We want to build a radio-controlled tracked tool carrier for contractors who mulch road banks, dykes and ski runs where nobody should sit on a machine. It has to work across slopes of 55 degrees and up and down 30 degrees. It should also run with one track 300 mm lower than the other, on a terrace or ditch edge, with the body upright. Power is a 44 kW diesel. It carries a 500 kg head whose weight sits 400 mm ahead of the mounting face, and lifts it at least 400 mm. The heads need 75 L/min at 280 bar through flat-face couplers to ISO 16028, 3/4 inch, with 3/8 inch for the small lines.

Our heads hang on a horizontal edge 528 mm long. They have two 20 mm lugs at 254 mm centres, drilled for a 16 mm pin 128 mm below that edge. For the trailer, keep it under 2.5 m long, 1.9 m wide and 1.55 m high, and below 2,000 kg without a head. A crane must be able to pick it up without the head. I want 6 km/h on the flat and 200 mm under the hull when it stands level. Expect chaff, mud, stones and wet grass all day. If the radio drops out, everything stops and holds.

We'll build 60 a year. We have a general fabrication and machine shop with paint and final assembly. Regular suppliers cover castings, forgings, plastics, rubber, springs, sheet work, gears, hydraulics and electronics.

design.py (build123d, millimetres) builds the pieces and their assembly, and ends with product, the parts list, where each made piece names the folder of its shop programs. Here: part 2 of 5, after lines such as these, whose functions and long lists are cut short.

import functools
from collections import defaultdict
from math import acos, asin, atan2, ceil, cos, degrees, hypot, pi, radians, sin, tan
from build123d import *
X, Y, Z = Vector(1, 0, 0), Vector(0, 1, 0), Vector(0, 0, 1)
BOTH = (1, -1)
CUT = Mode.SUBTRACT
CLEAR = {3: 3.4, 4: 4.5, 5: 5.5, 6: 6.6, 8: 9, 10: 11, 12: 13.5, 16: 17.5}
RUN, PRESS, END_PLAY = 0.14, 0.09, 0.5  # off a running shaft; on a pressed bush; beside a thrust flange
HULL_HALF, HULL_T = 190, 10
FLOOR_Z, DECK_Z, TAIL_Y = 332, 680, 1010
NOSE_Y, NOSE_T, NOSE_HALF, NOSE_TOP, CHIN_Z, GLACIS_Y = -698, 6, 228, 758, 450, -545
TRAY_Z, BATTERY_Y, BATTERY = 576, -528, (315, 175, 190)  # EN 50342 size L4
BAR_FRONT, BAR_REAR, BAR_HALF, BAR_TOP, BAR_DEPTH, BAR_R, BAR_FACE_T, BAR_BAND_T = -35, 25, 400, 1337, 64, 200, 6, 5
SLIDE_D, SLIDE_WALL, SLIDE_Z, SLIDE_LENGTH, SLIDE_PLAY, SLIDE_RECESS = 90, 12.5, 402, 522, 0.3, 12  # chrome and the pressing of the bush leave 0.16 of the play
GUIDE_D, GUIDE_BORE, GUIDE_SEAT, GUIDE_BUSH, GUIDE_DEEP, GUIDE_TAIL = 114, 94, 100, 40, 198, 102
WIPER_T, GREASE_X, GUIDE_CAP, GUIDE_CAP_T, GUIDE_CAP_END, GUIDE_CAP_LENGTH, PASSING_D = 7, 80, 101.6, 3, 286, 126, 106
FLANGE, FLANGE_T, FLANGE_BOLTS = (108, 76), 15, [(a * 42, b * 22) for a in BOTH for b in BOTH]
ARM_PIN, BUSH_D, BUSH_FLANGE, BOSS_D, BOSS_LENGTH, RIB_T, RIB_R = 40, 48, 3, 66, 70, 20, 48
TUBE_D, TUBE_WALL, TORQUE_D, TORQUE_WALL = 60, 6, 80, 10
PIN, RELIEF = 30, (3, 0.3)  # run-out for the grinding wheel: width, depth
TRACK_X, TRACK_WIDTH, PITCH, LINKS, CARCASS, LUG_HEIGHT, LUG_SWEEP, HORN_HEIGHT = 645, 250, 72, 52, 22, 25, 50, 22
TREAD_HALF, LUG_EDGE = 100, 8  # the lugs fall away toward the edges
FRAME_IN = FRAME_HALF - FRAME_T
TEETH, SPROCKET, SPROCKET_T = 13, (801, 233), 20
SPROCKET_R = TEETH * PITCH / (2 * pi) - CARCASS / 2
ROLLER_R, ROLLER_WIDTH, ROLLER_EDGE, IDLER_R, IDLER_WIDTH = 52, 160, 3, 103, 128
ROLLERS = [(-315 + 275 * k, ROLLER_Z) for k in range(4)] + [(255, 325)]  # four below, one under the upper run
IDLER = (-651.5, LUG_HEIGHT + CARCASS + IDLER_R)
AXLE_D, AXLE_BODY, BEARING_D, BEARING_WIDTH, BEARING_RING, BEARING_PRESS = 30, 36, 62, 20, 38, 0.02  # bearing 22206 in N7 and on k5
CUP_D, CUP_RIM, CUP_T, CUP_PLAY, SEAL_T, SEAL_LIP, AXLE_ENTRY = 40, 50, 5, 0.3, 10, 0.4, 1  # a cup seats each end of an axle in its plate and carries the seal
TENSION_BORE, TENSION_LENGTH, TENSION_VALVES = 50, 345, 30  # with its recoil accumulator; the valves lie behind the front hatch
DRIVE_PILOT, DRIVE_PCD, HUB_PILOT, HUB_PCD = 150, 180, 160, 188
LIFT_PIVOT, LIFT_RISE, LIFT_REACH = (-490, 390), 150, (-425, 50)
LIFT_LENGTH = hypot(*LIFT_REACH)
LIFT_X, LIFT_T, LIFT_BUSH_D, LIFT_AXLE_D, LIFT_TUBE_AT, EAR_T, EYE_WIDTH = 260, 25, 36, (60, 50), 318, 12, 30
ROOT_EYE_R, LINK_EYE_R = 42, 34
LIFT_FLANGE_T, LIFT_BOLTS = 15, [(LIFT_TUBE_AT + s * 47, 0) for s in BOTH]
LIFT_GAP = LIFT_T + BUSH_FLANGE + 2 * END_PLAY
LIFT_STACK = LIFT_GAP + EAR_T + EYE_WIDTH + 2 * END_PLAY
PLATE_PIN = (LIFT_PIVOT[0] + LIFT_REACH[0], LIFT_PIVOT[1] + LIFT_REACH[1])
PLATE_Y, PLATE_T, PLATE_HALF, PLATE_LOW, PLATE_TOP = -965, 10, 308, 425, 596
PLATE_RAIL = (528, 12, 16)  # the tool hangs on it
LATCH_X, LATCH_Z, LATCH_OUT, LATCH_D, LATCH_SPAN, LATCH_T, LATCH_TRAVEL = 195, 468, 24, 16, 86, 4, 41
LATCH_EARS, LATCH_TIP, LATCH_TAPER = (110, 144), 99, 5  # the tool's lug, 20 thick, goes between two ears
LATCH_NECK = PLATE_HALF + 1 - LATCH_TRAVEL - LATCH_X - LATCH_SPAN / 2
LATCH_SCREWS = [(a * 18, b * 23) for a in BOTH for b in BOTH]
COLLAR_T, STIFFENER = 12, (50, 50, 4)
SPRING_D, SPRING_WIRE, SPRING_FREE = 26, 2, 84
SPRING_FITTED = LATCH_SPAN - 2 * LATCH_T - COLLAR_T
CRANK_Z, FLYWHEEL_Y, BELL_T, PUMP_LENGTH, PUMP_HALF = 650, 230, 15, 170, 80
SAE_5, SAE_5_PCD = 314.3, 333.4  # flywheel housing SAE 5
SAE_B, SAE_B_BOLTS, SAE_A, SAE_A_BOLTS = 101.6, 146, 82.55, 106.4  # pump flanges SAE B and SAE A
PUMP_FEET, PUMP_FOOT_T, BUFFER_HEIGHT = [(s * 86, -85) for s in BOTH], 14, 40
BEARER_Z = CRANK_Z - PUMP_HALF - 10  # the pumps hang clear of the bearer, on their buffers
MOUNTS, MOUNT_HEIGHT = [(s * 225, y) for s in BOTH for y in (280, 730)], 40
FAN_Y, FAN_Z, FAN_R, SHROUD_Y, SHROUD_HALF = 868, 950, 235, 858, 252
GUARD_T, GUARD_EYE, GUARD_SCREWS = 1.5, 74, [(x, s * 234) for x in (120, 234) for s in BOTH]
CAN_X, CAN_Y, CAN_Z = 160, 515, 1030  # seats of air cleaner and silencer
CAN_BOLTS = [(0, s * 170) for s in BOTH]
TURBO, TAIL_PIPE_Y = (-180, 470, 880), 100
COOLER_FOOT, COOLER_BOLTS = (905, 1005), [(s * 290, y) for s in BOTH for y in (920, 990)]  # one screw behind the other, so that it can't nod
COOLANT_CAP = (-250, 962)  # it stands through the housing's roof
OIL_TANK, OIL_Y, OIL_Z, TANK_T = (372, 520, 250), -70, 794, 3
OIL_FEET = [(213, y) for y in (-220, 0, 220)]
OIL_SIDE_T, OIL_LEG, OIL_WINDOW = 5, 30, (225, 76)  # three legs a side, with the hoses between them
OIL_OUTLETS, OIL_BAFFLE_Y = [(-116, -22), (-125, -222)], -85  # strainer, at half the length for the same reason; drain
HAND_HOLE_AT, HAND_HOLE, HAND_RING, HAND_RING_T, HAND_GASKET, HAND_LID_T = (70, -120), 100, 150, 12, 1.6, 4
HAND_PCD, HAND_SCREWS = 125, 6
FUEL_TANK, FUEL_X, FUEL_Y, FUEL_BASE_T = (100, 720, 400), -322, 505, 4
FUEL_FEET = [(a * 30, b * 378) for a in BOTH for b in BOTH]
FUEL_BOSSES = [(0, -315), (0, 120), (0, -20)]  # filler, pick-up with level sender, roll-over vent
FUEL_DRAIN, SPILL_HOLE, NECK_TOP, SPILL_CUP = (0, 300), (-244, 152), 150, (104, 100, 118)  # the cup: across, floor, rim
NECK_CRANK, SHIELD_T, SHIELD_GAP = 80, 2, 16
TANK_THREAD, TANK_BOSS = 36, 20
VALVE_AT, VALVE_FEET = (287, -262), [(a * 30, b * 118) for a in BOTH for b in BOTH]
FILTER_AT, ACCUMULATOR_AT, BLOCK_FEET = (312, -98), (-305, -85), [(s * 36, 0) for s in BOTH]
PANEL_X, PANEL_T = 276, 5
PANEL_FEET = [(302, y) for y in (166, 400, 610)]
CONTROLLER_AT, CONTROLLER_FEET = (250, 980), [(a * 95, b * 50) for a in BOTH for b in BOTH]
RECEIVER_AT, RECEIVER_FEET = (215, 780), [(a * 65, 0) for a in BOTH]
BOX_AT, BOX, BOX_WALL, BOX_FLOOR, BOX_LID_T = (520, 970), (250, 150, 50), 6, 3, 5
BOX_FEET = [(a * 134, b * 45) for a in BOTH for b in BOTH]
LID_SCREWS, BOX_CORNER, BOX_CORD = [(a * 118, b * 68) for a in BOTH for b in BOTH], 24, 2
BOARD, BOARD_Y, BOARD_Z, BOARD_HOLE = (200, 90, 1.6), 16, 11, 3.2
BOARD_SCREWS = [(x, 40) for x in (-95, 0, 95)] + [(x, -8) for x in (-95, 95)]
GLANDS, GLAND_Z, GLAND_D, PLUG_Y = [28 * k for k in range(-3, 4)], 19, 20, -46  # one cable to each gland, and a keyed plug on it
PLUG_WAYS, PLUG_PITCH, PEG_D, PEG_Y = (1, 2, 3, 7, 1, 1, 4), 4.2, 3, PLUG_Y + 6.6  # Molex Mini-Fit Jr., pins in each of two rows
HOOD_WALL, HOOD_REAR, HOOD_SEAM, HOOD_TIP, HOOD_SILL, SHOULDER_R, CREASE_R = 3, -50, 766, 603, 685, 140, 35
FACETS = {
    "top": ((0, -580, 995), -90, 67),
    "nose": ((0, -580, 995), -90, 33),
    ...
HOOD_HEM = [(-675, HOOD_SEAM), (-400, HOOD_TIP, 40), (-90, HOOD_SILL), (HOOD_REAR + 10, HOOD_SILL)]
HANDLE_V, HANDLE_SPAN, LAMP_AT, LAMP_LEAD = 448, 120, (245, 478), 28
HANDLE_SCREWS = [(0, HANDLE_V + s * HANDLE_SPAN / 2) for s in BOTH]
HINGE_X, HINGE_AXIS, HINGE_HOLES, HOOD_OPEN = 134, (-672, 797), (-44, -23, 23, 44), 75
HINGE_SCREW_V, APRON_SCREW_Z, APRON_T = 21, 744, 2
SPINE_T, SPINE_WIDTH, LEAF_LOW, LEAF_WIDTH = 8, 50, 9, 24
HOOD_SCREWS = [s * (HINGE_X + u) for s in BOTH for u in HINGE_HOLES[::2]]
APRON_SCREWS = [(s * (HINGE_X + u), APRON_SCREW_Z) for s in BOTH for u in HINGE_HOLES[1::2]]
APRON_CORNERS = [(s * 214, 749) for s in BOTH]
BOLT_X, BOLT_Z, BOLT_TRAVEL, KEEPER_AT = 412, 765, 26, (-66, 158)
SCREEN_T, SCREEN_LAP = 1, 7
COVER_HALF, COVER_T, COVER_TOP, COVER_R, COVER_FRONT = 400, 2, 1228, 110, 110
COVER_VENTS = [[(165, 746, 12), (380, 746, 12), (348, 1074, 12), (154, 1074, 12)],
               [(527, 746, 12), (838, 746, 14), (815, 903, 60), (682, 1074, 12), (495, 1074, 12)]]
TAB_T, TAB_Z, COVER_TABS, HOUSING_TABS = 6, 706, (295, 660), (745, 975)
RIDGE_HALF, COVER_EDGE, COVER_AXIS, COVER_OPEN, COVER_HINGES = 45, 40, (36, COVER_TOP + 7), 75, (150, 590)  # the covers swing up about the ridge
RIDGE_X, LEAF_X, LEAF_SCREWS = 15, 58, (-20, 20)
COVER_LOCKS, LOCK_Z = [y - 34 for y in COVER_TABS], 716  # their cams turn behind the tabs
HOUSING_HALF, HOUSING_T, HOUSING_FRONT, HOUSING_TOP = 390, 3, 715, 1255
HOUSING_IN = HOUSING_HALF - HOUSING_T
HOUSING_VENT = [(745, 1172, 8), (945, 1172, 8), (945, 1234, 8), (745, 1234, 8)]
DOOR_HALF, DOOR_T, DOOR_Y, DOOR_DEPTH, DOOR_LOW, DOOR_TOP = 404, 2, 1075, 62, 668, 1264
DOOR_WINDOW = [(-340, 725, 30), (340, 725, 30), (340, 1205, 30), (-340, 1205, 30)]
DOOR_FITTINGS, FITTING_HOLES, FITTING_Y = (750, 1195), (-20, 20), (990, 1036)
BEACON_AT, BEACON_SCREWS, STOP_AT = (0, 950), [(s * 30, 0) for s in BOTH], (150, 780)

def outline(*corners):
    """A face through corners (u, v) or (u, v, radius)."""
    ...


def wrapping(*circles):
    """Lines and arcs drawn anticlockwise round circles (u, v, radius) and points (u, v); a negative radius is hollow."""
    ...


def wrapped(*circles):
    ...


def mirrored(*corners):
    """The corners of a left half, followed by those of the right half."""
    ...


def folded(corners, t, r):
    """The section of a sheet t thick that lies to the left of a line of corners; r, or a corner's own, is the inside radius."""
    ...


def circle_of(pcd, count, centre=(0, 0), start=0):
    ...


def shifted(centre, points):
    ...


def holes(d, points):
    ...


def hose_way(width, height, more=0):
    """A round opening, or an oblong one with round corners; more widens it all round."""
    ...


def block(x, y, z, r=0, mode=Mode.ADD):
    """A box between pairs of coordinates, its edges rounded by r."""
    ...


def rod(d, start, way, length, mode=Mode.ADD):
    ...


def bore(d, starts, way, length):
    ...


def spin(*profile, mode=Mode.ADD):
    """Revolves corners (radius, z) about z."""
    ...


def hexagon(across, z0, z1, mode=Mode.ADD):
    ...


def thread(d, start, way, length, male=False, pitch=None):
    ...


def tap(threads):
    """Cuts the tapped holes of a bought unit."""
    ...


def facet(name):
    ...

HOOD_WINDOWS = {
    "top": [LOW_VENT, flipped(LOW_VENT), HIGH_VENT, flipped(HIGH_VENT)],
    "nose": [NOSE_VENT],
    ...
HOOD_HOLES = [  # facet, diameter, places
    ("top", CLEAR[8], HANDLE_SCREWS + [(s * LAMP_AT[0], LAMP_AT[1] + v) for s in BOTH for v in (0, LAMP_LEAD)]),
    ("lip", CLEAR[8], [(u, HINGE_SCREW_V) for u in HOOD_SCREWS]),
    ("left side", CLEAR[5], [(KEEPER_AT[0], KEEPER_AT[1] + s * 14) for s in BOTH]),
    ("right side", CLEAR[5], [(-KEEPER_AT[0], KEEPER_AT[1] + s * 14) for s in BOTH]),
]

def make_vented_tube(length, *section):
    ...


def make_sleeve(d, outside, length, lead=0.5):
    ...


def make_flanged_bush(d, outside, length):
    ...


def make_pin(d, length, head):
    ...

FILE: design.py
def make_sprocket():
    with BuildPart() as part:
        with BuildSketch():
            Circle(SPROCKET_R)
            with PolarLocations(0, TEETH):
                add(outline((SPROCKET_R - 6, -18), (SPROCKET_R + 20, -9, 6), (SPROCKET_R + 20, 9, 6), (SPROCKET_R - 6, 18)))
            holes(HUB_PILOT, [(0, 0)])
            holes(CLEAR[12], circle_of(HUB_PCD, 8))
        extrude(amount=SPROCKET_T / 2, both=True)
    return part.part


# ---------------------------------------------------------------- tool lift

def make_lift_arm():
    with BuildPart() as part:
        with BuildSketch():
            belly = (LIFT_TUBE_AT, 0, ROOT_EYE_R)
            add(wrapped((0, 0, ROOT_EYE_R), belly, (LIFT_LENGTH, 0, LINK_EYE_R), belly))
            holes(CLEAR[12], LIFT_BOLTS)
            holes(BUSH_D, [(0, 0)])
            holes(LIFT_BUSH_D, [(LIFT_LENGTH, 0)])
        extrude(amount=LIFT_T / 2, both=True)
        bore(6, [(0, 0), (LIFT_LENGTH, 0)], -Y, 50)  # grease nipples
    return part.part


def make_top_link():
    with BuildPart() as part:
        with BuildSketch():
            add(wrapped((0, 0, LINK_EYE_R), (LIFT_LENGTH, 0, LINK_EYE_R)))
            holes(LIFT_BUSH_D, [(0, 0), (LIFT_LENGTH, 0)])
        extrude(amount=LIFT_T / 2, both=True)
        bore(6, [(0, 0), (LIFT_LENGTH, 0)], -Y, 50)  # grease nipples
    return part.part


def make_lift_tube():
    return make_vented_tube(2 * (LIFT_X + END_PLAY + BUSH_FLANGE - LIFT_FLANGE_T))


def make_lift_tube_flange():
    with BuildPart() as part:
        with BuildSketch():
            middle = (LIFT_TUBE_AT, 0, TUBE_D / 2 + 8)
            add(wrapped((*LIFT_BOLTS[0], 16), middle, (*LIFT_BOLTS[1], 16), middle))
            holes(12, LIFT_BOLTS)
        extrude(amount=LIFT_FLANGE_T / 2, both=True)
    return part.part


def make_lift_bush(d, outside):
    with BuildPart() as part:
        add(make_flanged_bush(d, outside, LIFT_T))
        bore(4, [(0, 0, LIFT_T / 2)], X, outside)  # under the nipple
    return part.part


def make_lift_spacer():
    return make_sleeve(ARM_PIN + 0.2, 56, EAR_T)


def make_lower_plate_pin():
    return make_pin(PIN, LIFT_GAP + 2 * EAR_T, 40)


def make_upper_plate_pin():
    return make_pin(PIN, LIFT_STACK + EAR_T, 40)


def make_tool_plate():
    with BuildPart() as part:
        with BuildSketch(Plane.XZ.offset(-PLATE_Y)):
            add(outline(*mirrored((PLATE_HALF, PLATE_LOW, 10), (PLATE_HALF, PLATE_TOP + 22, 12), (280, PLATE_TOP + 22, 12), (264, PLATE_TOP, 10))))
            holes(12.5, [(s * 165, 568) for s in BOTH])
            holes(8, [p for s in BOTH for p in shifted((s * LATCH_X, LATCH_Z), LATCH_SCREWS)])
        extrude(amount=-PLATE_T)
    return part.part


def make_plate_ear():
    y, z = PLATE_PIN
    with BuildPart() as part:
        with BuildSketch(Plane.YZ):
            add(wrapped((PLATE_Y + PLATE_T, PLATE_LOW + 4), (y, z, 29), (y, z + LIFT_RISE, 29), (PLATE_Y + PLATE_T, PLATE_TOP - 4)))
            holes(PIN, [(y, z), (y, z + LIFT_RISE)])
        extrude(amount=EAR_T / 2, both=True)
    return part.part


def make_plate_stiffener():
    with BuildPart() as part:
        with BuildSketch(Plane.YZ):
            RectangleRounded(STIFFENER[0], STIFFENER[1], 2 * STIFFENER[2])
            RectangleRounded(STIFFENER[0] - 2 * STIFFENER[2], STIFFENER[1] - 2 * STIFFENER[2], STIFFENER[2], mode=CUT)
        extrude(amount=LIFT_X - EAR_T, both=True)
        bore(4, [(0, 0, 0)], -Z, STIFFENER[1])  # vent for welding
    return part.part


def make_latch_guide():
    with BuildPart() as part:
        with BuildSketch(Plane.XZ):
            add(folded(mirrored((-LATCH_SPAN / 2, LATCH_OUT + 16), (-LATCH_SPAN / 2, 0)), LATCH_T, LATCH_T))
        extrude(amount=34, both=True)
        bore(CLEAR[8], LATCH_SCREWS, Z, LATCH_T)
        bore(LATCH_D + 0.5, [(-LATCH_SPAN, 0, LATCH_OUT)], X, 2 * LATCH_SPAN)
    return part.part


def make_plate_rail():
    with BuildPart() as part:
        Box(*PLATE_RAIL)
    return part.part


def make_latch_ear():
    with BuildPart() as part:
        with BuildSketch(Plane.YZ):
            add(wrapped((0, -28), (0, 28), (-LATCH_OUT, 0, 21)))
            holes(LATCH_D + 1, [(-LATCH_OUT, 0)])
        extrude(amount=EAR_T / 2, both=True)
    return part.part


def make_latch_bolt():
    r, length = LATCH_D / 2, LATCH_X + LATCH_SPAN / 2 - LATCH_TIP
    with BuildPart() as part:
        spin((0, -20), (r - 0.5, -20), (r, -19.5), (r, length - LATCH_TAPER), (r - 3, length), (0, length))
    return part.part


def make_latch_handle():
    """Drawn out and turned a quarter, its shoulder rests on the end of the tool plate and holds the bolt open."""
    neck = LATCH_OUT - 3
    with BuildPart() as part:
        with BuildSketch():
            half = [(0, neck, 4), (LATCH_NECK, neck, 2), (LATCH_NECK, 38, 4), (46, 38, 3), (46, 56, 14), (108, 56, 20)]
            add(outline(*half, *((u, -v, r) for u, v, r in half[::-1])))
            with Locations((77, 0)):
                RectangleRounded(28, 82, 11, mode=CUT)
            Rectangle(40, LATCH_D + 0.2, mode=CUT)
        extrude(amount=4, both=True)
    return part.part


def make_latch_collar():
    r, length = LATCH_D / 2 + 0.1, LATCH_SPAN - 2 * LATCH_T - LATCH_TRAVEL
    with BuildPart() as part:
        spin((r, 0), (14.5, 0), (15, 0.5), (15, COLLAR_T), (10, COLLAR_T), (10, length - 0.5), (9.5, length), (r, length))
        bore(6, [(0, 0, COLLAR_T / 2)], X, 15)
    return part.part


def make_latch_spring():
    return make_ring(SPRING_D - 2 * SPRING_WIRE, SPRING_D, SPRING_FITTED)


# ---------------------------------------------------------------- tanks and electrics

def make_tank_wrap(size, bosses, hand_holes=(), t=TANK_T):
    width, length, height = size
    with BuildPart() as part:
        with BuildSketch(Plane.YZ):
            add(folded(mirrored((length / 2, 0), (length / 2, height)), t, 4))
        extrude(amount=width / 2, both=True)
        bore(TANK_THREAD + 2, [(x, y, height) for x, y in bosses], -Z, t)
        for x, y in hand_holes:
            bore(HAND_HOLE, [(x, y, height)], -Z, t)
    return part.part


def make_oil_tank_floor():
    with BuildPart() as part:
        with BuildSketch():
            Rectangle(OIL_TANK[0], OIL_TANK[1] + 12)
            holes(TANK_THREAD + 2, OIL_OUTLETS)
        extrude(amount=-4)
    return part.part


def make_hand_ring(t, screw_d, opening=HAND_HOLE):
    """Ring, gasket or lid of the hole through which the oil tank is cleaned."""
    with BuildPart() as part:
        with BuildSketch():
            Circle(HAND_RING / 2)
            holes(screw_d, circle_of(HAND_PCD, HAND_SCREWS))
            if opening:
                holes(opening, [(0, 0)])
        extrude(amount=t)
    return part.part


def make_cleaning_ring():
    return make_hand_ring(HAND_RING_T, 6)


def make_cleaning_lid():
    return make_hand_ring(HAND_LID_T, CLEAR[6], 0)


def make_oil_tank_baffle():
    half = OIL_TANK[0] / 2 - 20
    with BuildPart() as part:
        with BuildSketch(Plane.XZ):
            add(outline(*mirrored((half, 0), (half, 190, 15))))
            holes(40, [(x, 50) for x in (-110, 0, 110)])
        extrude(amount=TANK_T / 2, both=True)
    return part.part


def make_oil_tank_side():
    """Side wall, legs and foot in one."""
    x, half = OIL_TANK[0] / 2, OIL_TANK[1] / 2 + 6
    with BuildPart() as part:
        with BuildSketch(Plane.XZ):
            add(folded([(x, OIL_Z + OIL_TANK[2] + 6), (x, DECK_Z), (x + 42, DECK_Z)], OIL_SIDE_T, OIL_SIDE_T))
        extrude(amount=half, both=True)
        with BuildSketch(Plane.YZ.offset(x)):
            with Locations(*[(s * (OIL_LEG + OIL_WINDOW[0]) / 2, 740) for s in BOTH]):
                RectangleRounded(*OIL_WINDOW, 12)
        extrude(amount=OIL_SIDE_T, mode=CUT)
        bore(CLEAR[8], [(u, v, DECK_Z) for u, v in OIL_FEET], Z, OIL_SIDE_T)
    return part.part


def make_fuel_tank_base():
    with BuildPart() as part:
        with BuildSketch():
            RectangleRounded(FUEL_TANK[0] + 16, FUEL_TANK[1] + 66, 8)
            holes(CLEAR[8], FUEL_FEET)
            holes(TANK_THREAD + 2, [FUEL_DRAIN])
        extrude(amount=-FUEL_BASE_T)
    return part.part


def make_fuel_tank_side():
    with BuildPart() as part:
        with BuildSketch(Plane.YZ):
            add(outline(*mirrored((FUEL_TANK[1] / 2 + 5, 0), (FUEL_TANK[1] / 2 + 5, FUEL_TANK[2] + 5, 12))))
        extrude(amount=TANK_T / 2, both=True)
    return part.part


def make_fuel_tank_baffle():
    half = FUEL_TANK[0] / 2 - 8
    with BuildPart() as part:
        with BuildSketch(Plane.XZ):
            add(outline(*mirrored((half, 0), (half, 280, 15))))
            holes(30, [(0, 40)])
        extrude(amount=TANK_T / 2, both=True)
    return part.part


def make_heat_shield():
    """Stands off the fuel tank beside the turbocharger, open above and below."""
    wall = FUEL_TANK[0] / 2 + TANK_T
    with BuildPart() as part:
        with BuildSketch(Plane.XY.offset(FUEL_TANK[2])):
            add(folded([(wall, -175), (wall + SHIELD_GAP, -175), (wall + SHIELD_GAP, 175), (wall, 175)], SHIELD_T, SHIELD_T))
        extrude(amount=-270)
    return part.part


def make_tank_boss():
    r = TANK_THREAD / 2
    with BuildPart() as part:
        spin((r, 0), (27, 0), (27, TANK_BOSS - 1), (26, TANK_BOSS), (r, TANK_BOSS))
    return part.part


def make_electrics_panel():
    feet = shifted(CONTROLLER_AT, CONTROLLER_FEET) + shifted(RECEIVER_AT, RECEIVER_FEET) + shifted(BOX_AT, BOX_FEET)
    with BuildPart() as part:
        with BuildSketch(Plane.XZ.offset(-130)):
            add(folded([(PANEL_X - PANEL_T, 1060), (PANEL_X - PANEL_T, DECK_Z), (PANEL_X + 42, DECK_Z)], PANEL_T, PANEL_T))
        extrude(amount=-570)
        bore(5, [(PANEL_X, y, z) for y, z in feet], -X, PANEL_T)
        bore(CLEAR[8], [(x, y, DECK_Z) for x, y in PANEL_FEET], Z, PANEL_T)
        with BuildSketch(Plane.YZ.offset(PANEL_X)):
            with Locations((470, 790)):
                RectangleRounded(320, 110, 15)
            with Locations((240, 862)):
                RectangleRounded(140, 44, 10)
        extrude(amount=-PANEL_T, mode=CUT)
    return part.part


def make_relay_board():
    with BuildPart() as part:
        with BuildSketch():
            Rectangle(BOARD[0], BOARD[1])
            holes(BOARD_HOLE, BOARD_SCREWS)
            holes(PEG_D, [(x + s * (ways - 1) * PLUG_PITCH / 2, PEG_Y) for x, ways in zip(GLANDS, PLUG_WAYS) for s in (BOTH if ways > 2 else [0])])  # pegs of the Mini-Fit headers
        extrude(amount=BOARD[2])
    return part.part


# ---------------------------------------------------------------- hood and covers

@functools.cache
def hood_body(inset, rear, low):
    """The hood as a solid, inset from its outer skin."""
    with BuildPart() as part:
        block((-500, 500), (rear - 1000, rear), (low, 1500))
        for name in ("top", "left side", "right side"):
            split(bisect_by=facet(name).offset(-inset), keep=Keep.BOTTOM)
        fillet(part.edges().sort_by(SortBy.LENGTH)[-2:], SHOULDER_R - inset)
        for name in ("nose", "lip", "left cheek", "right cheek"):
            split(bisect_by=facet(name).offset(-inset), keep=Keep.BOTTOM)
        creases = []
        for edge in part.edges():
            middle = edge @ 0.5
            a, b = [f.normal_at(middle) for f in part.faces() if any(edge.is_same(e) for e in f.edges())]
            if middle.Y < rear - 1 and middle.Z > low + 1 and a.dot(b) < 0.999:
                creases.append(edge)
        fillet(creases, CREASE_R - inset)
    return part.part


def hood_skirt():
    """What is trimmed off below the hem, seen from the side."""
    return outline((-750, HOOD_SEAM), *HOOD_HEM, (HOOD_HEM[-1][0], 550), (-750, 550))


def make_hood():
    with BuildPart() as part:
        add(hood_body(0, HOOD_REAR, 590))
        add(hood_body(HOOD_WALL, HOOD_REAR + 10, 580), mode=CUT)
        extrude(Plane.YZ * hood_skirt(), 500, both=True, mode=CUT)
        for name, windows in HOOD_WINDOWS.items():
            extrude([facet(name) * outline(*w) for w in windows], 2 * HOOD_WALL, both=True, mode=CUT)
        for name, d, places in HOOD_HOLES:
            bore(d, [facet(name).from_local_coords((u, v, 2)) for u, v in places], -facet(name).z_dir, 8)
    return part.part


def make_hood_spine():
    """Takes the hand's force from the handle to the hinges, past the plastic."""
    top, nose, lip = (facet(name).offset(-HOOD_WALL - gap) for name, gap in (("top", 0), ("nose", 2 * SCREEN_T), ("lip", 0)))
    meet = lambda a, b: a.origin + a.y_dir * ((b.origin - a.origin).dot(b.z_dir) / a.y_dir.dot(b.z_dir))
    line = [top.from_local_coords((0, HANDLE_V + HANDLE_SPAN / 2 + 16)), meet(top, nose), meet(nose, lip), lip.from_local_coords((0, LEAF_LOW))]
    half = max(HOOD_SCREWS) + 14
    with BuildPart() as part:
        with BuildSketch(Plane.YZ):
            add(folded([(p.Y, p.Z) for p in line], SPINE_T, 3 * SPINE_T))
        extrude(amount=SPINE_WIDTH / 2, both=True)
        add(lip * Solid.make_box(2 * half, LEAF_WIDTH, SPINE_T, Plane((-half, LEAF_LOW, -SPINE_T))))
        for plane, spots in ((lip, [(u, HINGE_SCREW_V) for u in HOOD_SCREWS]), (top, HANDLE_SCREWS)):
            bore(CLEAR[8], map(plane.from_local_coords, spots), -plane.z_dir, SPINE_T)
    return part.part


def screen_slots(window, width, pitch, longest):
    """Rows of slots (centre, length) that fill a window."""
    rim = [window.outer_wire() @ (k / 200) for k in range(200)]
    low, high = min(p.Y for p in rim), max(p.Y for p in rim)
    rows, slots = int((high - low - width - 4) / pitch), []
    for row in range(rows + 1):
        v = (low + high - rows * pitch) / 2 + row * pitch
        cuts = sorted(a.X + (b.X - a.X) * (v - a.Y) / (b.Y - a.Y) for a, b in zip(rim, rim[1:] + rim[:1]) if (a.Y > v) != (b.Y > v))
        for start, end in zip(cuts[::2], cuts[1::2]):
            count = ceil((end - start) / longest)
            step = (end - start) / count
            slots += [((start + (k + 0.5) * step, v), step - 4) for k in range(count) if step > 14]
    return slots


def make_screen(corners, width=3, pitch=9, longest=110):
    window = outline(*corners)
    with BuildPart() as part:
        with BuildSketch():
            add(window)
            offset(amount=SCREEN_LAP)
            add([Pos(*centre) * Face.make_rect(length, width) for centre, length in screen_slots(window, width, pitch, longest)], mode=CUT)
        extrude(amount=SCREEN_T / 2, both=True)
    return part.part


def make_cooler_screen():
    return make_screen(DOOR_WINDOW, 7, 13, 140)


def make_fan_guard():
    """One half of the finger guard."""
    window = ((Circle(FAN_R) - Circle(44)) & Pos(8 + FAN_R) * Rectangle(2 * FAN_R, 2 * FAN_R - 20)).face()
    with BuildPart() as part:
        with BuildSketch():
            add(outline((1, -SHROUD_HALF), (SHROUD_HALF, -SHROUD_HALF, 10), (SHROUD_HALF, SHROUD_HALF, 10), (1, SHROUD_HALF)))
            holes(GUARD_EYE, [(0, 0)])
            holes(CLEAR[6], GUARD_SCREWS)
            add([Pos(*centre) * Face.make_rect(length, 6) for centre, length in screen_slots(window, 6, 9, 120)], mode=CUT)
        extrude(amount=GUARD_T)
    return part.part


def make_apron():
    with BuildPart() as part:
        with BuildSketch(Plane.XZ.offset(-NOSE_Y)):
            add(outline(*mirrored((72, 623, 15), (108, 655, 15), (200, 638, 22), (222, 662, 22), (230, HOOD_SEAM - 3, 3))))
            holes(CLEAR[8], APRON_SCREWS + APRON_CORNERS)
        extrude(amount=APRON_T)
    return part.part


def make_left_cover():
    with BuildPart() as part:
        with BuildSketch(Plane.XZ.offset(-BAR_REAR - 2)):
            add(folded([(COVER_HALF, DECK_Z + 12), (COVER_HALF, COVER_TOP), (COVER_EDGE, COVER_TOP)], COVER_T, COVER_R - COVER_T))
        extrude(amount=-920)
        with BuildSketch(Plane.YZ):
            edge = HOUSING_FRONT - 3
            add(outline((938, DECK_Z), (1000, DECK_Z), (1000, 1300), (edge, 1300), (edge, COVER_TOP - COVER_R - 6), (862, 930, 150)))
            add(outline((0, DECK_Z), (COVER_FRONT, DECK_Z), (COVER_FRONT, 985, 20), (0, 985)))  # room for the cylinder's post
            for vent in COVER_VENTS:
                add(outline(*vent))
            with Locations(*[(y, LOCK_Z) for y in COVER_LOCKS]):
                Circle(22.5 / 2)
        extrude(amount=COVER_HALF, mode=CUT)
        bore(CLEAR[6], [(LEAF_X, y + v, COVER_TOP) for y in COVER_HINGES for v in LEAF_SCREWS], -Z, COVER_T)
    return part.part


def make_right_cover():
    with BuildPart() as part:
        add(make_left_cover().mirror(Plane.YZ))
        bore(70, [(-CAN_X, CAN_Y + TAIL_PIPE_Y, COVER_TOP)], -Z, COVER_T)  # tail pipe
        bore(90, [(FUEL_X + NECK_CRANK, FUEL_Y + FUEL_BOSSES[0][1], COVER_TOP)], -Z, COVER_T)  # fuel cap
    return part.part


def make_cooler_housing():
    with BuildPart() as part:
        with BuildSketch(Plane.XZ.offset(-HOUSING_FRONT)):
            add(folded(mirrored((HOUSING_HALF, DECK_Z - HULL_T), (HOUSING_HALF, HOUSING_TOP)), HOUSING_T, 4))
        extrude(amount=HOUSING_FRONT - TAIL_Y)
        with BuildSketch(Plane.YZ):
            add(outline(*HOUSING_VENT))
            with Locations(*[(y, TAB_Z) for y in HOUSING_TABS], *[(FITTING_Y[0], z + dz) for z in DOOR_FITTINGS for dz in FITTING_HOLES]):
                Circle(CLEAR[6] / 2)
        extrude(amount=HOUSING_HALF, both=True, mode=CUT)
        for d, places in ((CLEAR[5], shifted(BEACON_AT, BEACON_SCREWS)), (14, [BEACON_AT]), (22.5, [STOP_AT]), (64, [COOLANT_CAP])):
            bore(d, [(x, y, HOUSING_TOP) for x, y in places], -Z, HOUSING_T)
    return part.part


def make_housing_header():
    top = HOUSING_TOP - HOUSING_T
    with BuildPart() as part:
        with BuildSketch(Plane.XZ.offset(-HOUSING_FRONT - 5)):
            add(outline(*mirrored((345, 1195, 80), (345, 1110, 5), (HOUSING_IN, 1110), (HOUSING_IN, top, 4))))
            holes(7, [(s * x, 1240) for s in BOTH for x in range(200, 380, 14)] + [(s * x, 1226) for s in BOTH for x in (347, 361, 375)])
        extrude(amount=-HOUSING_T)
    return part.part


def make_ridge_rail():
    with BuildPart() as part:
        with BuildSketch(Plane.XY.offset(COVER_TOP - COVER_T)):
            add(outline(*mirrored((RIDGE_HALF, BAR_REAR + 15, 6), (RIDGE_HALF, HOUSING_FRONT + 5))))
            holes(6, [(s * RIDGE_X, y + v) for s in BOTH for y in COVER_HINGES for v in LEAF_SCREWS])
        extrude(amount=-8)
        with Locations((0, 62, COVER_TOP - COVER_T)):
            CounterSinkHole(CLEAR[8] / 2, 9, counter_sink_angle=90)
    return part.part


def make_cooler_door():
    front, middle, bend = DOOR_Y - DOOR_DEPTH, (DOOR_LOW + DOOR_TOP) / 2, 2 * DOOR_T
    with BuildPart() as part:
        with BuildSketch(Plane.XY.offset(middle)):
            add(folded(mirrored((DOOR_HALF, front), (DOOR_HALF, DOOR_Y)), DOOR_T, DOOR_T))
        extrude(amount=DOOR_TOP - middle - bend - 1, both=True)
        with BuildSketch(Plane.YZ):
            add(folded([(front, DOOR_LOW), (DOOR_Y, DOOR_LOW), (DOOR_Y, DOOR_TOP), (front, DOOR_TOP)], DOOR_T, DOOR_T))
        extrude(amount=DOOR_HALF - bend - 1, both=True)
        with BuildSketch(Plane.XZ.offset(-DOOR_Y)):
            add(outline(*DOOR_WINDOW))
        extrude(amount=DOOR_T, mode=CUT)
        bore(CLEAR[6], [(-DOOR_HALF, FITTING_Y[1], z + dz) for z in DOOR_FITTINGS for dz in FITTING_HOLES], X, 2 * DOOR_HALF)
    return part.part


# ---------------------------------------------------------------- bought parts

HEXAGONS = {8: (13, 5.3), 10: (16, 6.4), 12: (18, 7.5), 16: (24, 10)}  # ISO 4017: across flats, head height
CAP_HEADS = {3: 5.5, 4: 7, 5: 8.5, 6: 10, 8: 13, 10: 16, 12: 18, 16: 24}  # ISO 4762
BUTTON_HEADS = {5: 9.5, 6: 10.5, 8: 14}  # ISO 7380


def make_screw(name):
    standard, size = name.split()
    d, length = map(float, size.lstrip("M").split("x"))
    r = d / 2
    shank = [(0, -length), (r - 0.6, -length), (r, 0.6 - length)]
    with BuildPart() as part:
        if standard == "ISO4017":
            spin(*shank, (r, 0), (0, 0))
            hexagon(HEXAGONS[d][0], 0, HEXAGONS[d][1])
        elif standard == "ISO4762":
            head = CAP_HEADS[d] / 2
            spin(*shank, (r, 0), (head, 0), (head, 0.9 * d), (head - 0.1 * d, d), (0, d))
            hexagon(0.8 * d, 0.45 * d, d, CUT)
        elif standard == "ISO7380":
            head = BUTTON_HEADS[d] / 2
            spin(*shank, (r, 0), (head, 0), (head, 0.08 * d), (0.8 * head, 0.33 * d), (0.42 * head, 0.55 * d), (0, 0.55 * d))
            hexagon(0.6 * d, 0.2 * d, d, CUT)
        elif standard == "ISO10642":
            spin(*shank, (r, -0.62 * d), (1.12 * d, 0), (0, 0))
            hexagon(0.65 * d, -0.4 * d, 0, CUT)
        else:
            spin(*shank, (r, 0), (0, 0))
            hexagon(r, -0.4 * d, 0, CUT)
    return part.part


def make_ring(d, outside, length):
    with BuildPart() as part:
        spin((d / 2, 0), (outside / 2, 0), (outside / 2, length), (d / 2, length))
    return part.part


def make_grease_nipple():
    with BuildPart() as part:
        spin((0, -5.5), (3, -5.5), (3, 3), (2.2, 6), (3.25, 8), (2, 10.5), (0, 10.5))
        hexagon(7, 0, 3)
    return part.part


def make_grommet(size, wall, t, lip):
    """Lines an opening in a wall; t is the thickness of its rubber."""
    with BuildPart() as part:
        extrude(hose_way(*size), wall / 2, both=True)
        for s in BOTH:
            extrude(Pos(0, 0, s * wall / 2) * hose_way(*size, lip), t / 2, dir=Z * s)
        extrude(hose_way(*size, -t), wall + t, both=True, mode=CUT)
    return part.part


def make_wheel_seal():
    """Its case is pressed into the wheel; three lips, with grease between them, press on the cup."""
    root, tip = CUP_D / 2 + 2, CUP_D / 2 - SEAL_LIP
    lips = [corner for z in (6.5, 4, 1.5) for corner in ((root, z + 1.5), (tip, z), (tip, z - 0.5), (root, z))]
    with BuildPart() as part:
        spin((root, 0), (BEARING_D / 2, 0), (BEARING_D / 2, SEAL_T), (root, SEAL_T), *lips)
    return part.part


def make_wiper():
    r, rim = (SLIDE_D - SLIDE_PLAY) / 2, GUIDE_SEAT / 2
    with BuildPart() as part:
        spin((r + 1, 0), (r, 1), (r + 0.8, 4), (r + 0.8, WIPER_T + 1.5), (rim, WIPER_T + 1.5), (rim, 1.5), (r + 3, 1.5))
    return part.part


def make_hood_buffer():
    with BuildPart() as part:
        spin((0, -5), (8.4, -5), (10, 0), (0, 0))
    return part.part


def track_wheels(out):
    return [(*SPROCKET, SPROCKET_R + out), (*ROLLERS[4], ROLLER_R + out), (*IDLER, IDLER_R + out), (*ROLLERS[3], ROLLER_R + out)]


@functools.cache
def pitch_line():
    return wrapping(*track_wheels(CARCASS / 2))


def on_track(link, x=0.0, along=0.0):
    """The plane across the track at a link: its x runs along the pitch line, its y inward. Link 0 lies where the track meets the sprocket."""
    edges = pitch_line()
    total = sum(e.length for e in edges)
    run = (link * total / LINKS + along) % total
    for edge in edges:
        if run <= edge.length:
            break
        run -= edge.length
    p, t = edge @ (run / edge.length), edge % (run / edge.length)
    return Plane((x, p.X, p.Y), x_dir=(0, t.X, t.Y), z_dir=X)


def make_track():
    h = CARCASS / 2
    lug = lambda height: [(-17, 5 - h), (-9, -h - height), (9, -h - height), (17, 5 - h)]
    section = lambda link, x, back, height: Wire.make_polygon([on_track(link, x, u - back).from_local_coords((0, v)) for u, v in lug(height)])
    horn = outline((-16, 0), (16, 0), (6, h + HORN_HEIGHT), (-6, h + HORN_HEIGHT))
    window = outline((-21, -h - 4), (21, -h - 4), (21, h + 4), (-21, h + 4))
    stations = [(20, 0, LUG_HEIGHT), (TREAD_HALF, 0.85 * LUG_SWEEP, LUG_HEIGHT), (TRACK_WIDTH / 2, LUG_SWEEP, LUG_EDGE)]
    with BuildPart() as part:
        with BuildSketch(Plane.YZ):
            add(wrapped(*track_wheels(CARCASS)))
            add(wrapped(*track_wheels(0)), mode=CUT)
        extrude(amount=TRACK_WIDTH / 2, both=True)
    windows = [Solid.extrude(on_track(k, -15) * window, X * 30) for k in range(LINKS)]
    lugs = [Solid.make_loft([section(k + s / 4, s * x, *more) for x, *more in stations], ruled=True) for k in range(LINKS) for s in BOTH]
    horns = [Solid.extrude(on_track(k + 0.5, s * 17) * horn, X * s * 22) for k in range(LINKS) for s in BOTH]
    return part.part.cut(*windows).fuse(*lugs, *horns)


MOTOR_THREADS = [thread(12, (u, v, -FRAME_IN), Z, 20) for u, v in circle_of(DRIVE_PCD, 8, start=22.5)]
HUB_THREADS = [thread(12, (u, v, -SPROCKET_T / 2), -Z, 20) for u, v in circle_of(HUB_PCD, 8)]
MOTOR_END = -190


def make_travel_motor():
    """Piston motor, brake and spindle of the travel drive; z points outward."""
    with BuildPart() as part:
        spin((0, -160), (DRIVE_PILOT / 2, -160, 8), (DRIVE_PILOT / 2, -FRAME_IN), (102, -FRAME_IN), (102, 20 - FRAME_IN), (78, 20 - FRAME_IN), (78, -40), (55, -40), (55, 40), (0, 40))
        block((-52, 52), (-45, 45), (MOTOR_END, -150), 6)
        tap(MOTOR_THREADS)
    return part.part


def make_travel_hub():
    """The turning ring gear of the travel drive, with sprocket flange, cover bolts and oil plugs."""
    r, seat = (HUB_PILOT - RUN) / 2, -SPROCKET_T / 2
    with BuildPart() as part:
        spin((0, 40.1), (55.05, 40.1), (55.05, -39.9), (80, -39.9), (80, seat - 20), (108, seat - 20), (108, seat), (r, seat), (r, 20), (r - 2, 22), (r - 2, 104, 5), (45, 104), (40, 110), (0, 110))
        for u, v in circle_of(126, 8):
            rod(13, (u, v, 104), Z, 8)
        for u, v in circle_of(44, 2):
            rod(18, (u, v, 110), Z, 4)
        tap(HUB_THREADS)
    return part.part


def make_barrel(bore_d, rod_d, stroke, closed, start, width, eye):
    r, end = bore_d / 2 + 5, start + stroke + 70
    with BuildPart() as part:
        spin((0, start), (r - 4, start), (r, start + 4), (r, end - 2), (r - 2, end), (0, end))
        rod(2 * eye, (-width / 2, 0, 0), X, width)
        block((2 - width / 2, width / 2 - 2), (-12, 12), (0, start + 2))
        if bore_d > 50:  # counterbalance valve, and the pipe to the rod end
            block((-17, 17), (-r - 32, 6 - r), (start + 25, start + 105), 3)
            rod(10, (0, r + 7, start + 35), Z, stroke)
            for z in (start + 35, start + 35 + stroke):
                rod(18, (0, r - 4, z), Y, 18)
        else:
            block((-15, 15), (r - 6, r + 28), (start + 25, start + 85), 3)
        bore(PIN, [(-width, 0, 0)], X, 2 * width)
        bore(bore_d, [(0, 0, start + 10)], Z, stroke + 30)
        bore(rod_d + 0.1, [(0, 0, end)], -Z, 40)
    return part.part


def make_piston_rod(bore_d, rod_d, stroke, closed, start, width, eye):
    length = closed - start - 10
    with BuildPart() as part:
        rod(rod_d, (0, 0, 0), -Z, length)
        rod(bore_d - 0.1, (0, 0, -length), Z, 30)
        rod(2 * eye, (-width / 2, 0, 0), X, width)
        bore(PIN, [(-width, 0, 0)], X, 2 * width)
    return part.part


FLANGE_THREADS = [thread(10, (u, v, -FLANGE_T), Z, FLANGE_T) for u, v in FLANGE_BOLTS]
ROD_THREADS = [thread(16, (0, 0, 0), -Z, 30)]


def make_flanged_barrel(bore_d, stroke, tapped):
    """Cylinder with a front flange; the rod leaves along z."""
    with BuildPart() as part:
        with BuildSketch():
            RectangleRounded(*FLANGE, 8)
            holes(10 if tapped else CLEAR[10], FLANGE_BOLTS)
        extrude(amount=-FLANGE_T)
        rod(bore_d + 10, (0, 0, 0), -Z, TENSION_LENGTH if tapped else stroke + 65)
        rod(40, (0, 0, 0), Z, 4)
        if tapped:
            hexagon(46, -TENSION_LENGTH - TENSION_VALVES, -TENSION_LENGTH)  # check, relief and bleed valves
            bore(bore_d, [(0, 0, -stroke - 75)], -Z, TENSION_LENGTH - stroke - 90)  # the accumulator's gas
        else:
            block((-15, 15), (30, 52), (-stroke - 60, -stroke - 10), 3)  # lock valve
        bore(bore_d, [(0, 0, -25)], -Z, stroke + 30)
        bore(28.1, [(0, 0, 4)], -Z, 30)
    return part.part


def make_flanged_rod(bore_d, length):
    with BuildPart() as part:
        rod(28, (0, 0, 0), -Z, length)
        rod(bore_d - 0.1, (0, 0, -length), Z, 30)
        tap(ROD_THREADS)
    return part.part


def make_lashing_saddle():
    with BuildPart() as part:
        with BuildSketch(Plane.YZ):
            add(wrapped((-24, 0), (24, 0), (0, 10, 16)))
            holes(14.6, [(0, 10)])
        extrude(amount=16, both=True)
    return part.part


def make_lashing_ring():
    with BuildPart() as part:
        path = outline((-30, 0, 12), (-30, -62, 28), (30, -62, 28), (30, 0, 12)).outer_wire()
        with BuildSketch(Plane(path @ 0, z_dir=path % 0)):
            Circle(7)
        sweep(path=path)
    return part.part


FLYWHEEL_FACE, FLYWHEEL_PILOT, PILOT_DEPTH, COUPLING_PCD = FLYWHEEL_Y + 30.2, 215.9, 6, 200  # flywheel SAE J620, size 6.5
ENGINE_THREADS = ([thread(10, (x, FLYWHEEL_Y, z), Y, 25) for x, z in circle_of(SAE_5_PCD, 8, (0, CRANK_Z), 22.5)]
                  + [thread(8, (x, FLYWHEEL_FACE, z), Y, 15) for x, z in circle_of(COUPLING_PCD, 6, (0, CRANK_Z))]
                  + [thread(8, (x, y, CAN_Z), -Z, 16) for s in BOTH for x, y in shifted((s * CAN_X, CAN_Y), CAN_BOLTS)])

def make_engine():
    foot = DECK_Z + MOUNT_HEIGHT
    with BuildPart() as part:
        with BuildSketch(Plane.XZ.offset(-330)):  # crankcase, block and head
            add(outline(*mirrored((140, 590, 10), (140, 740, 30), (100, 800, 30), (100, 900), (115, 900), (115, 990, 8))))
        extrude(amount=-470)
        block((-115, 115), (370, 770), (440, 610), 25)  # sump
        block((-70, 70), (345, 785), (970, 1055), 20)  # rocker cover
        rod(44, (35, 376, 1050), Z, 30)  # oil filler
        for k in range(4):  # injectors, inlet and exhaust branches
            rod(22, (0, 410 + 95 * k, 1050), Z, 22)
            rod(38, (-150, 410 + 95 * k, 945), X, 300)
        for s in BOTH:
            rod(60, (s * 155, 380, 945), Y, 345)
            for x, y in shifted((s * CAN_X, CAN_Y), CAN_BOLTS):
                block((s * 100, x + s * 25), (y - 14, y + 14), (980, CAN_Z))
        rod(100, TURBO, Y, 110)  # turbocharger
        rod(356, (0, FLYWHEEL_Y, CRANK_Z), Y, 100)  # flywheel housing
        rod(90, (160, 320, 800), Y, 200)  # starter
        rod(125, (175, 680, 850), Y, 135)  # alternator
        block((90, 150), (740, 790), (820, 860))
        block((20, 100), (255, 335), (835, 870), 6)  # oil filter, which stands on its head and is changed from above
        rod(85, (60, 284, 868), Z, 125)
        rod(10, (-60, 327, 815), Z, 250)  # dipstick
        rod(26, (-60, 327, 1060), Z, 12)
        for x, z, d in ((0, CRANK_Z, 110), (0, FAN_Z, 132), (175, 850, 70)):
            rod(40, (x, 795, z), Y, 30)
            rod(d, (x, 820, z), Y, 24)
        with BuildSketch(Plane.XZ.offset(-826)):  # belt
            add(wrapped((0, CRANK_Z, 58), (175, 850, 38), (0, FAN_Z, 69)))
            add(wrapped((0, CRANK_Z, 51), (175, 850, 31), (0, FAN_Z, 62)), mode=CUT)
        extrude(amount=-12)
        rod(50, (0, 840, FAN_Z), Y, FAN_Y - 840.1)
        rod(29.9, (0, 840, FAN_Z), Y, 55)
        for x, y in MOUNTS:
            block((x * 0.55, x * 1.13), (y - 32, y + 32), (foot, foot + 8))
        bore(CLEAR[12], [(x, y, foot) for x, y in MOUNTS], Z, 8)
        bore(SAE_5, [(0, FLYWHEEL_Y, CRANK_Z)], Y, 70)
        rod(280, (0, FLYWHEEL_FACE - PILOT_DEPTH, CRANK_Z), Y, 50)
        bore(FLYWHEEL_PILOT, [(0, FLYWHEEL_FACE, CRANK_Z)], -Y, PILOT_DEPTH)
        tap(ENGINE_THREADS)
    return part.part


def make_fan():
    with BuildPart() as part:
        spin((15, 0), (70, 0, 5), (70, 46, 8), (0, 46), (0, 31), (15, 31))
        blade = Solid.extrude(outline((60, -25), (FAN_R - 8, -42, 15), (FAN_R - 8, 42, 15), (60, 25)), Z * 4)
        add([Rot(0, 0, 45 * k) * Pos(0, 0, 22) * Rot(28, 0, 0) * blade for k in range(8)])
    return part.part


MOUNT_THREADS = [thread(12, (0, 0, 0), Z, 19), thread(12, (0, 0, MOUNT_HEIGHT), -Z, 16)]


def make_engine_mount():
    with BuildPart() as part:
        spin((0, 0), (30, 0), (30, 4), (25, 20, 20), (30, MOUNT_HEIGHT - 4), (30, MOUNT_HEIGHT), (0, MOUNT_HEIGHT))
        tap(MOUNT_THREADS)
    return part.part


BUFFER_THREADS = [thread(10, (0, 0, BUFFER_HEIGHT), -Z, 13), thread(10, (0, 0, 0), -Z, 12, True)]


def make_pump_buffer():
    with BuildPart() as part:
        spin((0, -12), (5, -12), (5, 0), (20, 0), (20, BUFFER_HEIGHT), (0, BUFFER_HEIGHT))
        tap(BUFFER_THREADS[:1])
    return part.part


def make_coupling():
    with BuildPart() as part:
        spin((11, 0), (FLYWHEEL_PILOT / 2 - 0.05, 0), (FLYWHEEL_PILOT / 2 - 0.05, 10), (50, 10), (40, 34), (11, 34))  # the spline engages for 30
        bore(CLEAR[8], circle_of(COUPLING_PCD, 6), Z, 10)
    return part.part


def pad_threads(span, d, z):
    return [thread(d, (s * span / 2, 0, z), -Z, 20) for s in BOTH]


def pump_flange(pilot, span):
    return wrapped((span / 2, 0, 14), (0, 0, pilot / 2 + 10), (-span / 2, 0, 14), (0, 0, pilot / 2 + 10))


def make_bell_housing():
    with BuildPart() as part:
        spin((SAE_B / 2, -5), (SAE_5 / 2 - 0.05, -5), (SAE_5 / 2 - 0.05, 0), (178, 0), (178, BELL_T), (SAE_B / 2, BELL_T))
        bore(CLEAR[10], circle_of(SAE_5_PCD, 8, start=22.5), Z, BELL_T)
        tap(pad_threads(SAE_B_BOLTS, 12, BELL_T))
    return part.part


def make_piston_pump(pilot, span, bolt):
    """z runs from its SAE B flange to the pad of its through drive; y is up."""
    foot = BEARER_Z + BUFFER_HEIGHT - CRANK_Z
    with BuildPart() as part:
        extrude(pump_flange(SAE_B, SAE_B_BOLTS), 15, dir=Z)
        extrude(Pos(0, 0, PUMP_LENGTH) * pump_flange(pilot, span), 20, dir=-Z)
        rod(SAE_B - 0.1, (0, 0, 0), -Z, 9)
        rod(22, (0, 0, 0), -Z, 41)  # 13-tooth spline
        block((-58, 58), (-PUMP_HALF, PUMP_HALF), (12, PUMP_LENGTH - 16), 12)
        block((-98, 98), (foot, foot + PUMP_FOOT_T), (67, 103))
        block((-30, 30), (70, 115), (55, 115), 4)  # servo valve with its two coils
        rod(34, (-75, 98, 85), X, 150)
        for z in (60, 110):
            rod(32, (-70, 58, z), X, 140)
        bore(CLEAR[12], [(s * SAE_B_BOLTS / 2, 0, 0) for s in BOTH], Z, 15)
        bore(CLEAR[10], [(x, foot, -y) for x, y in PUMP_FEET], Y, PUMP_FOOT_T)
        bore(pilot, [(0, 0, PUMP_LENGTH)], -Z, 10)
        bore(22 if pilot == SAE_B else 16, [(0, 0, PUMP_LENGTH)], -Z, 43)
        tap(pad_threads(span, bolt, PUMP_LENGTH))
    return part.part


def make_gear_pump():
    with BuildPart() as part:
        extrude(pump_flange(SAE_A, SAE_A_BOLTS), 12, dir=Z)
        rod(SAE_A - 0.1, (0, 0, 0), -Z, 6)
        rod(16, (0, 0, 0), -Z, 32)  # 9-tooth spline
        block((-41, 41), (-50, 50), (4, 95), 12)
        rod(28, (-50, 25, 62), X, 100)
        bore(CLEAR[10], [(s * SAE_A_BOLTS / 2, 0, 0) for s in BOTH], Z, 12)
    return part.part


COOLER_THREADS = [thread(8, (x, y, DECK_Z), Z, 16) for x, y in COOLER_BOLTS] + [thread(6, (s * x, SHROUD_Y, FAN_Z + z), Y, 14) for s in BOTH for x, z in GUARD_SCREWS]


def make_cooler():
    with BuildPart() as part:
        block((-365, 365), (925, 1000), (740, 1165))
        for z in (692, 1155):
            block((-370, 370), (920, 1005), (z, z + 55), 8)
        block((-SHROUD_HALF, SHROUD_HALF), (SHROUD_Y, 926), (FAN_Z - SHROUD_HALF, FAN_Z + SHROUD_HALF))
        bore(2 * FAN_R + 14, [(0, SHROUD_Y, FAN_Z)], Y, 925 - SHROUD_Y)
        add([Solid.make_box(10, 75, 400, Plane((x - 5, 925, 751))) for x in range(-351, 352, 13)], mode=CUT)
        rod(40, (*COOLANT_CAP, 1205), Z, HOUSING_TOP - 1200)
        rod(54, (*COOLANT_CAP, HOUSING_TOP + 4), Z, 16)
        for s in BOTH:
            block((s * 230, s * 350), COOLER_FOOT, (DECK_Z, 696))
        tap(COOLER_THREADS)
    return part.part


def make_canister(tail_pipe):
    """Air cleaner, or particle filter and silencer, on its foot."""
    with BuildPart() as part:
        revolve(Pos(0, 0, 84) * outline((0, -145), (72, -145, 18), (72, 145, 18), (0, 145)), Axis((0, 0, 84), Y))
        block((-22, 22), (-184, 184), (0, 6))
        for y in (-90, 40):
            rod(150, (0, y, 84), Y, 24)
            block((-20, 20), (y + 2, y + 22), (4, 16))
        if tail_pipe:
            rod(48, (0, TAIL_PIPE_Y, 140), Z, 72)
            bore(44, [(0, TAIL_PIPE_Y, 160)], Z, 60)
        else:
            rod(60, (0, -140, 115), -Y, 14)
        bore(CLEAR[8], CAN_BOLTS, Z, 6)
    return part.part


TANK_FITTING = [thread(TANK_THREAD, (0, 0, 0), -Z, 16, True, 2)]


def make_tank_fitting(head_d, head_height, stem_d, stem_length):
    """Screws into a tank's boss, M36 x 2, on its own captive seal ring."""
    r = TANK_THREAD / 2
    with BuildPart() as part:
        spin((0, -stem_length), (stem_d / 2, -stem_length), (stem_d / 2, -16), (r, -16), (r, 8), (head_d / 2, 8), (head_d / 2, head_height, 6), (0, head_height))
        hexagon(46, 0, 8)
    return part.part


def make_fuel_neck():
    """The cap stands above the cover; what is spilt round it falls into the cup."""
    knees, (across, floor, rim) = [Vector(0, 0, 26), Vector(NECK_CRANK, 0, 72)], SPILL_CUP
    with BuildPart() as part:
        rod(across, (NECK_CRANK, 0, floor - 3), Z, rim - floor + 3)
        bore(across - 6, [(NECK_CRANK, 0, floor)], Z, rim)
        rod(TANK_THREAD, (0, 0, -16), Z, 20)
        hexagon(46, 0, 8)
        for a, b in zip([Vector()] + knees, knees + [Vector(NECK_CRANK, 0, NECK_TOP - 20)]):
            rod(34, a, b - a, (b - a).length)
        add([Pos(knee) * Solid.make_sphere(19) for knee in knees])
        rod(54, (NECK_CRANK, 0, NECK_TOP - 24), Z, 24)
    return part.part


def make_valve_block():
    with BuildPart() as part:
        block((-42, 42), (-130, 130), (0, 12))
        for k in range(7):  # two offsets, two widenings, lift, auxiliary, brakes and tensioners
            y = (k - 3) * 30
            block((-40, 40), (y - 14.5, y + 14.5), (8, 95), 2)
            rod(27, (0, y, 90), Z, 60)
            block((-9, 9), (y - 8, y + 8), (148, 165))
        bore(CLEAR[8], VALVE_FEET, Z, 12)
    return part.part


def make_vessel(d, height, crown):
    """Pressure filter or accumulator on its ported foot."""
    with BuildPart() as part:
        block((-48, 48), (-24, 24), (0, 12))
        block((-26, 26), (-26, 26), (0, 55))
        spin((0, 50), (d / 2, 50, 4), (d / 2, height, crown), (0, height))
        bore(CLEAR[8], BLOCK_FEET, Z, 12)
    return part.part


def make_coupler(d):
    """Flat-face coupler ISO 16028 with a bulkhead thread."""
    r = d * 0.8
    with BuildPart() as part:
        spin((0, -22), (d / 2 - 2, -22), (d / 2 - 2, -10), (d / 2, -10), (d / 2, 8), (r - 3, 8), (r - 3, 16), (r, 16), (r, 40, 2), (r - 6, 40), (r - 6, 38), (0, 38))
        hexagon(1.4 * d, 0, 8)
    return part.part


def make_battery():
    length, width, height = BATTERY
    with BuildPart() as part:
        block((-length / 2, length / 2), (-width / 2, width / 2), (0, height), 5)
        for s in BOTH:
            block((s * 100, s * 160), (30, 90), (height - 22, height), mode=CUT)
            rod(18, (s * 128, 60, height - 24), Z, 22)
    return part.part


def make_case(size, feet, knob=0):
    """A sealed electric unit on a flange: controller, receiver or isolator. Its plugs face -y."""
    length, width, height = size
    with BuildPart() as part:
        with BuildSketch():
            RectangleRounded(max(length, 2 * feet[0][0] + 16), max(width, 2 * feet[0][1] + 16), 6)
            holes(CLEAR[5], feet)
        extrude(amount=5)
        block((-length / 2 + 1, length / 2 - 1), (-width / 2 + 1, width / 2 - 1), (1, height), 4)
        if knob:
            rod(36, (0, 0, height - 1), Z, 12)
            block((-knob / 2, knob / 2), (-5, 5), (height + 8, height + 30), 3)
        else:
            block((-length * 0.4, length * 0.4), (-width / 2 - 15, 0), (10, 32), 3)
    return part.part


def make_gland():
    r = GLAND_D / 2
    with BuildPart() as part:
        spin((5, -8), (r, -8), (r, 4), (9.5, 4), (9.5, 6), (12, 6), (12, 20), (9, 26), (5, 26))
        hexagon(23, 0, 4)
        bore(10, [(0, 0, 0)], Z, 4)
    return part.part


BOX_THREADS = ([thread(4, (x, y, BOX[2]), -Z, 12) for x, y in LID_SCREWS] + [thread(3, (x, BOARD_Y + y, BOARD_Z), -Z, 8) for x, y in BOARD_SCREWS]
               + [thread(GLAND_D, (x, -BOX[1] / 2, GLAND_Z), Y, BOX_WALL, False, 1.5) for x in GLANDS])


def box_room(more=0):
    """The inside of the relay box in plan, or a line so much further out."""
    u, v, r = BOX[0] / 2 - BOX_WALL + more, BOX[1] / 2 - BOX_WALL + more, BOX_CORNER + more
    return outline(*mirrored((u, -v, r), (u, v, r)))


def make_relay_box():
    length, width, height = BOX
    with BuildPart() as part:
        with BuildSketch():
            RectangleRounded(length, width, 7)
        extrude(amount=height)
        with BuildSketch():
            RectangleRounded(length + 36, 110, 8)
            holes(CLEAR[5], BOX_FEET)
        extrude(amount=5)
        extrude(Pos(0, 0, BOX_FLOOR) * box_room(), height, dir=Z, mode=CUT)
        extrude(Pos(0, 0, height) * (box_room(4.5) - box_room(1.5)), 0.8 * BOX_CORD, dir=-Z, mode=CUT)
        for x, y in BOARD_SCREWS:
            rod(7, (x, BOARD_Y + y, 0), Z, BOARD_Z)
        tap(BOX_THREADS)
    return part.part


def make_relay_seal():
    with BuildPart() as part:
        extrude(box_room(3 + BOX_CORD / 2) - box_room(3 - BOX_CORD / 2), BOX_CORD, dir=Z)
    return part.part


def make_relay_lid():
    with BuildPart() as part:
        with BuildSketch():
            RectangleRounded(BOX[0], BOX[1], 7)
            holes(CLEAR[4], LID_SCREWS)
        extrude(amount=BOX_LID_T)
        extrude(box_room(), BOX_LID_T - 2.5, dir=Z, mode=CUT)
    return part.part


def make_splitter():
    with BuildPart() as part:
        block((-20, 20), (-12, 12), (-14, 0), 2)
    return part.part


BEACON_THREADS = [thread(5, (u, v, 0), Z, 12) for u, v in BEACON_SCREWS]


def make_beacon_base():
    with BuildPart() as part:
        spin((0, 0), (47, 0), (45, 20, 4), (0, 20))
        tap(BEACON_THREADS)
    return part.part


def make_beacon_lens():
    with BuildPart() as part:
        spin((0, 20), (40, 20), (38, 52, 7), (0, 52))
    return part.part


def make_stop_button():
    with BuildPart() as part:
        spin((0, -40), (10, -40), (10, -14), (11, -14), (11, 0), (15, 0), (15, 8), (9, 8), (9, 16), (20, 16), (20, 28, 8), (0, 28))
    return part.part


def make_thin_nut(d, across, height):
    with BuildPart() as part:
        hexagon(across, 0, height)
        bore(d, [(0, 0, 0)], Z, height)
    return part.part


LAMP_THREADS = [thread(8, (0, 0, 0), Z, 14)]
LAMP_AIM = Pos(0, -14, 30) * Rot(FACETS["top"][2] - 90, 0, 0)


def make_lamp_body():
    with BuildPart() as part:
        shell = Solid.extrude(Pos(0, 0, -15) * outline(*mirrored((64, -22, 3), (64, 4, 10), (35, 22, 30))), Z * 30)
        fins = [Solid.make_box(3, 34, 20, Plane((x - 1.5, -12, 0))) for x in range(-36, 37, 12)]
        add([LAMP_AIM * s for s in (shell, *fins)])
        block((-14, 14), (-12, 12), (0, 20))
        tap(LAMP_THREADS)
    return part.part


def make_lamp_lens():
    with BuildPart() as part:
        add(LAMP_AIM * Solid.make_box(116, 2, 22, Plane((-58, -24, -11))))
        add([LAMP_AIM * Solid.make_cylinder(8, 2, Plane((x * 19 - 47.5, -23, 0), z_dir=-Y)) for x in range(6)])
    return part.part


HANDLE_THREADS = [thread(8, (0, s * HANDLE_SPAN / 2, 0), Z, 12) for s in BOTH]


def make_hood_handle():
    half = HANDLE_SPAN / 2
    with BuildPart() as part:
        with BuildSketch(Plane.YZ):
            add(outline(*mirrored((half + 11, 0), (half + 4, 38, 26)), *mirrored((9 - half, 0), (12 - half, 25, 14))))
        extrude(amount=11, both=True)
        fillet([e for e in part.edges() if abs(e.center().X) > 10 and e.center().Z > 1], 4)
        tap(HANDLE_THREADS)
    return part.part


HINGE_FIXED_THREADS = [thread(8, (u, NOSE_Y + NOSE_T, APRON_SCREW_Z), Y, 8) for u in HINGE_HOLES]
LEAF = facet("lip").offset(-HOOD_WALL - SPINE_T)
HINGE_LEAF_THREADS = [thread(8, LEAF.from_local_coords((u, HINGE_SCREW_V, 0)), -LEAF.z_dir, 8) for u in HINGE_HOLES]


def make_hinge_neck():
    """The fixed half of a concealed hinge; the leaf stops against the underside of its neck."""
    axis = Axis((0, *HINGE_AXIS), X)
    a, b = (LEAF.from_local_coords((0, v, -8)) - axis.position for v in (LEAF_LOW, 26))
    stop = [(axis.position + p.rotate(Axis.X, HOOD_OPEN)) for p in (b, a)]
    back = NOSE_Y + NOSE_T
    with BuildPart() as part:
        block((-55, 55), (back, back + 8), (APRON_SCREW_Z - 14, APRON_SCREW_Z + 10))
        with BuildSketch(Plane.YZ):
            add(outline((back + 4, 738), (-626, 738, 30), (-626, 803, 15), (HINGE_AXIS[0], 803), *((p.Y, p.Z) for p in stop), (-640, 790, 3), (-640, 752, 18), (back + 4, 752)))
            with Locations(HINGE_AXIS):
                Circle(7)
        extrude(amount=9, both=True)
        rod(7.9, (-17, *HINGE_AXIS), X, 34)
        tap(HINGE_FIXED_THREADS)
    return part.part


def make_hinge_leaf():
    with BuildPart() as part:
        add(LEAF * Solid.make_box(110, LEAF_WIDTH, 8, Plane((-55, LEAF_LOW, -8))))
        for s in BOTH:
            rod(18, (s * 9.2, *HINGE_AXIS), X * s, 8)
        bore(8, [(-20, *HINGE_AXIS)], X, 40)
        tap(HINGE_LEAF_THREADS)
    return part.part


def make_bolt_case():
    """Spring bolt for the hood: z stands off the roll bar, y is the bolt's way."""
    out = BOLT_X - BAR_HALF
    with BuildPart() as part:
        block((-23, 23), (-24, 24), (0, 5))
        block((-9, 9), (-28, 28), (0, out + 8), 3)
        bore(8.2, [(0, -30, out)], Y, 60)
        block((-3.1, 3.1), (-21, BOLT_TRAVEL - 15), (out, out + 10), mode=CUT)
        bore(CLEAR[5], [(s * 16, 0, 0) for s in BOTH], Z, 5)
    return part.part


def make_hood_bolt():
    out = BOLT_X - BAR_HALF
    with BuildPart() as part:
        rod(8, (0, -70, out), Y, 70)
        rod(6, (0, -18, out), Z, 14)
        rod(14, (0, -18, out + 12), Z, 8)
    return part.part
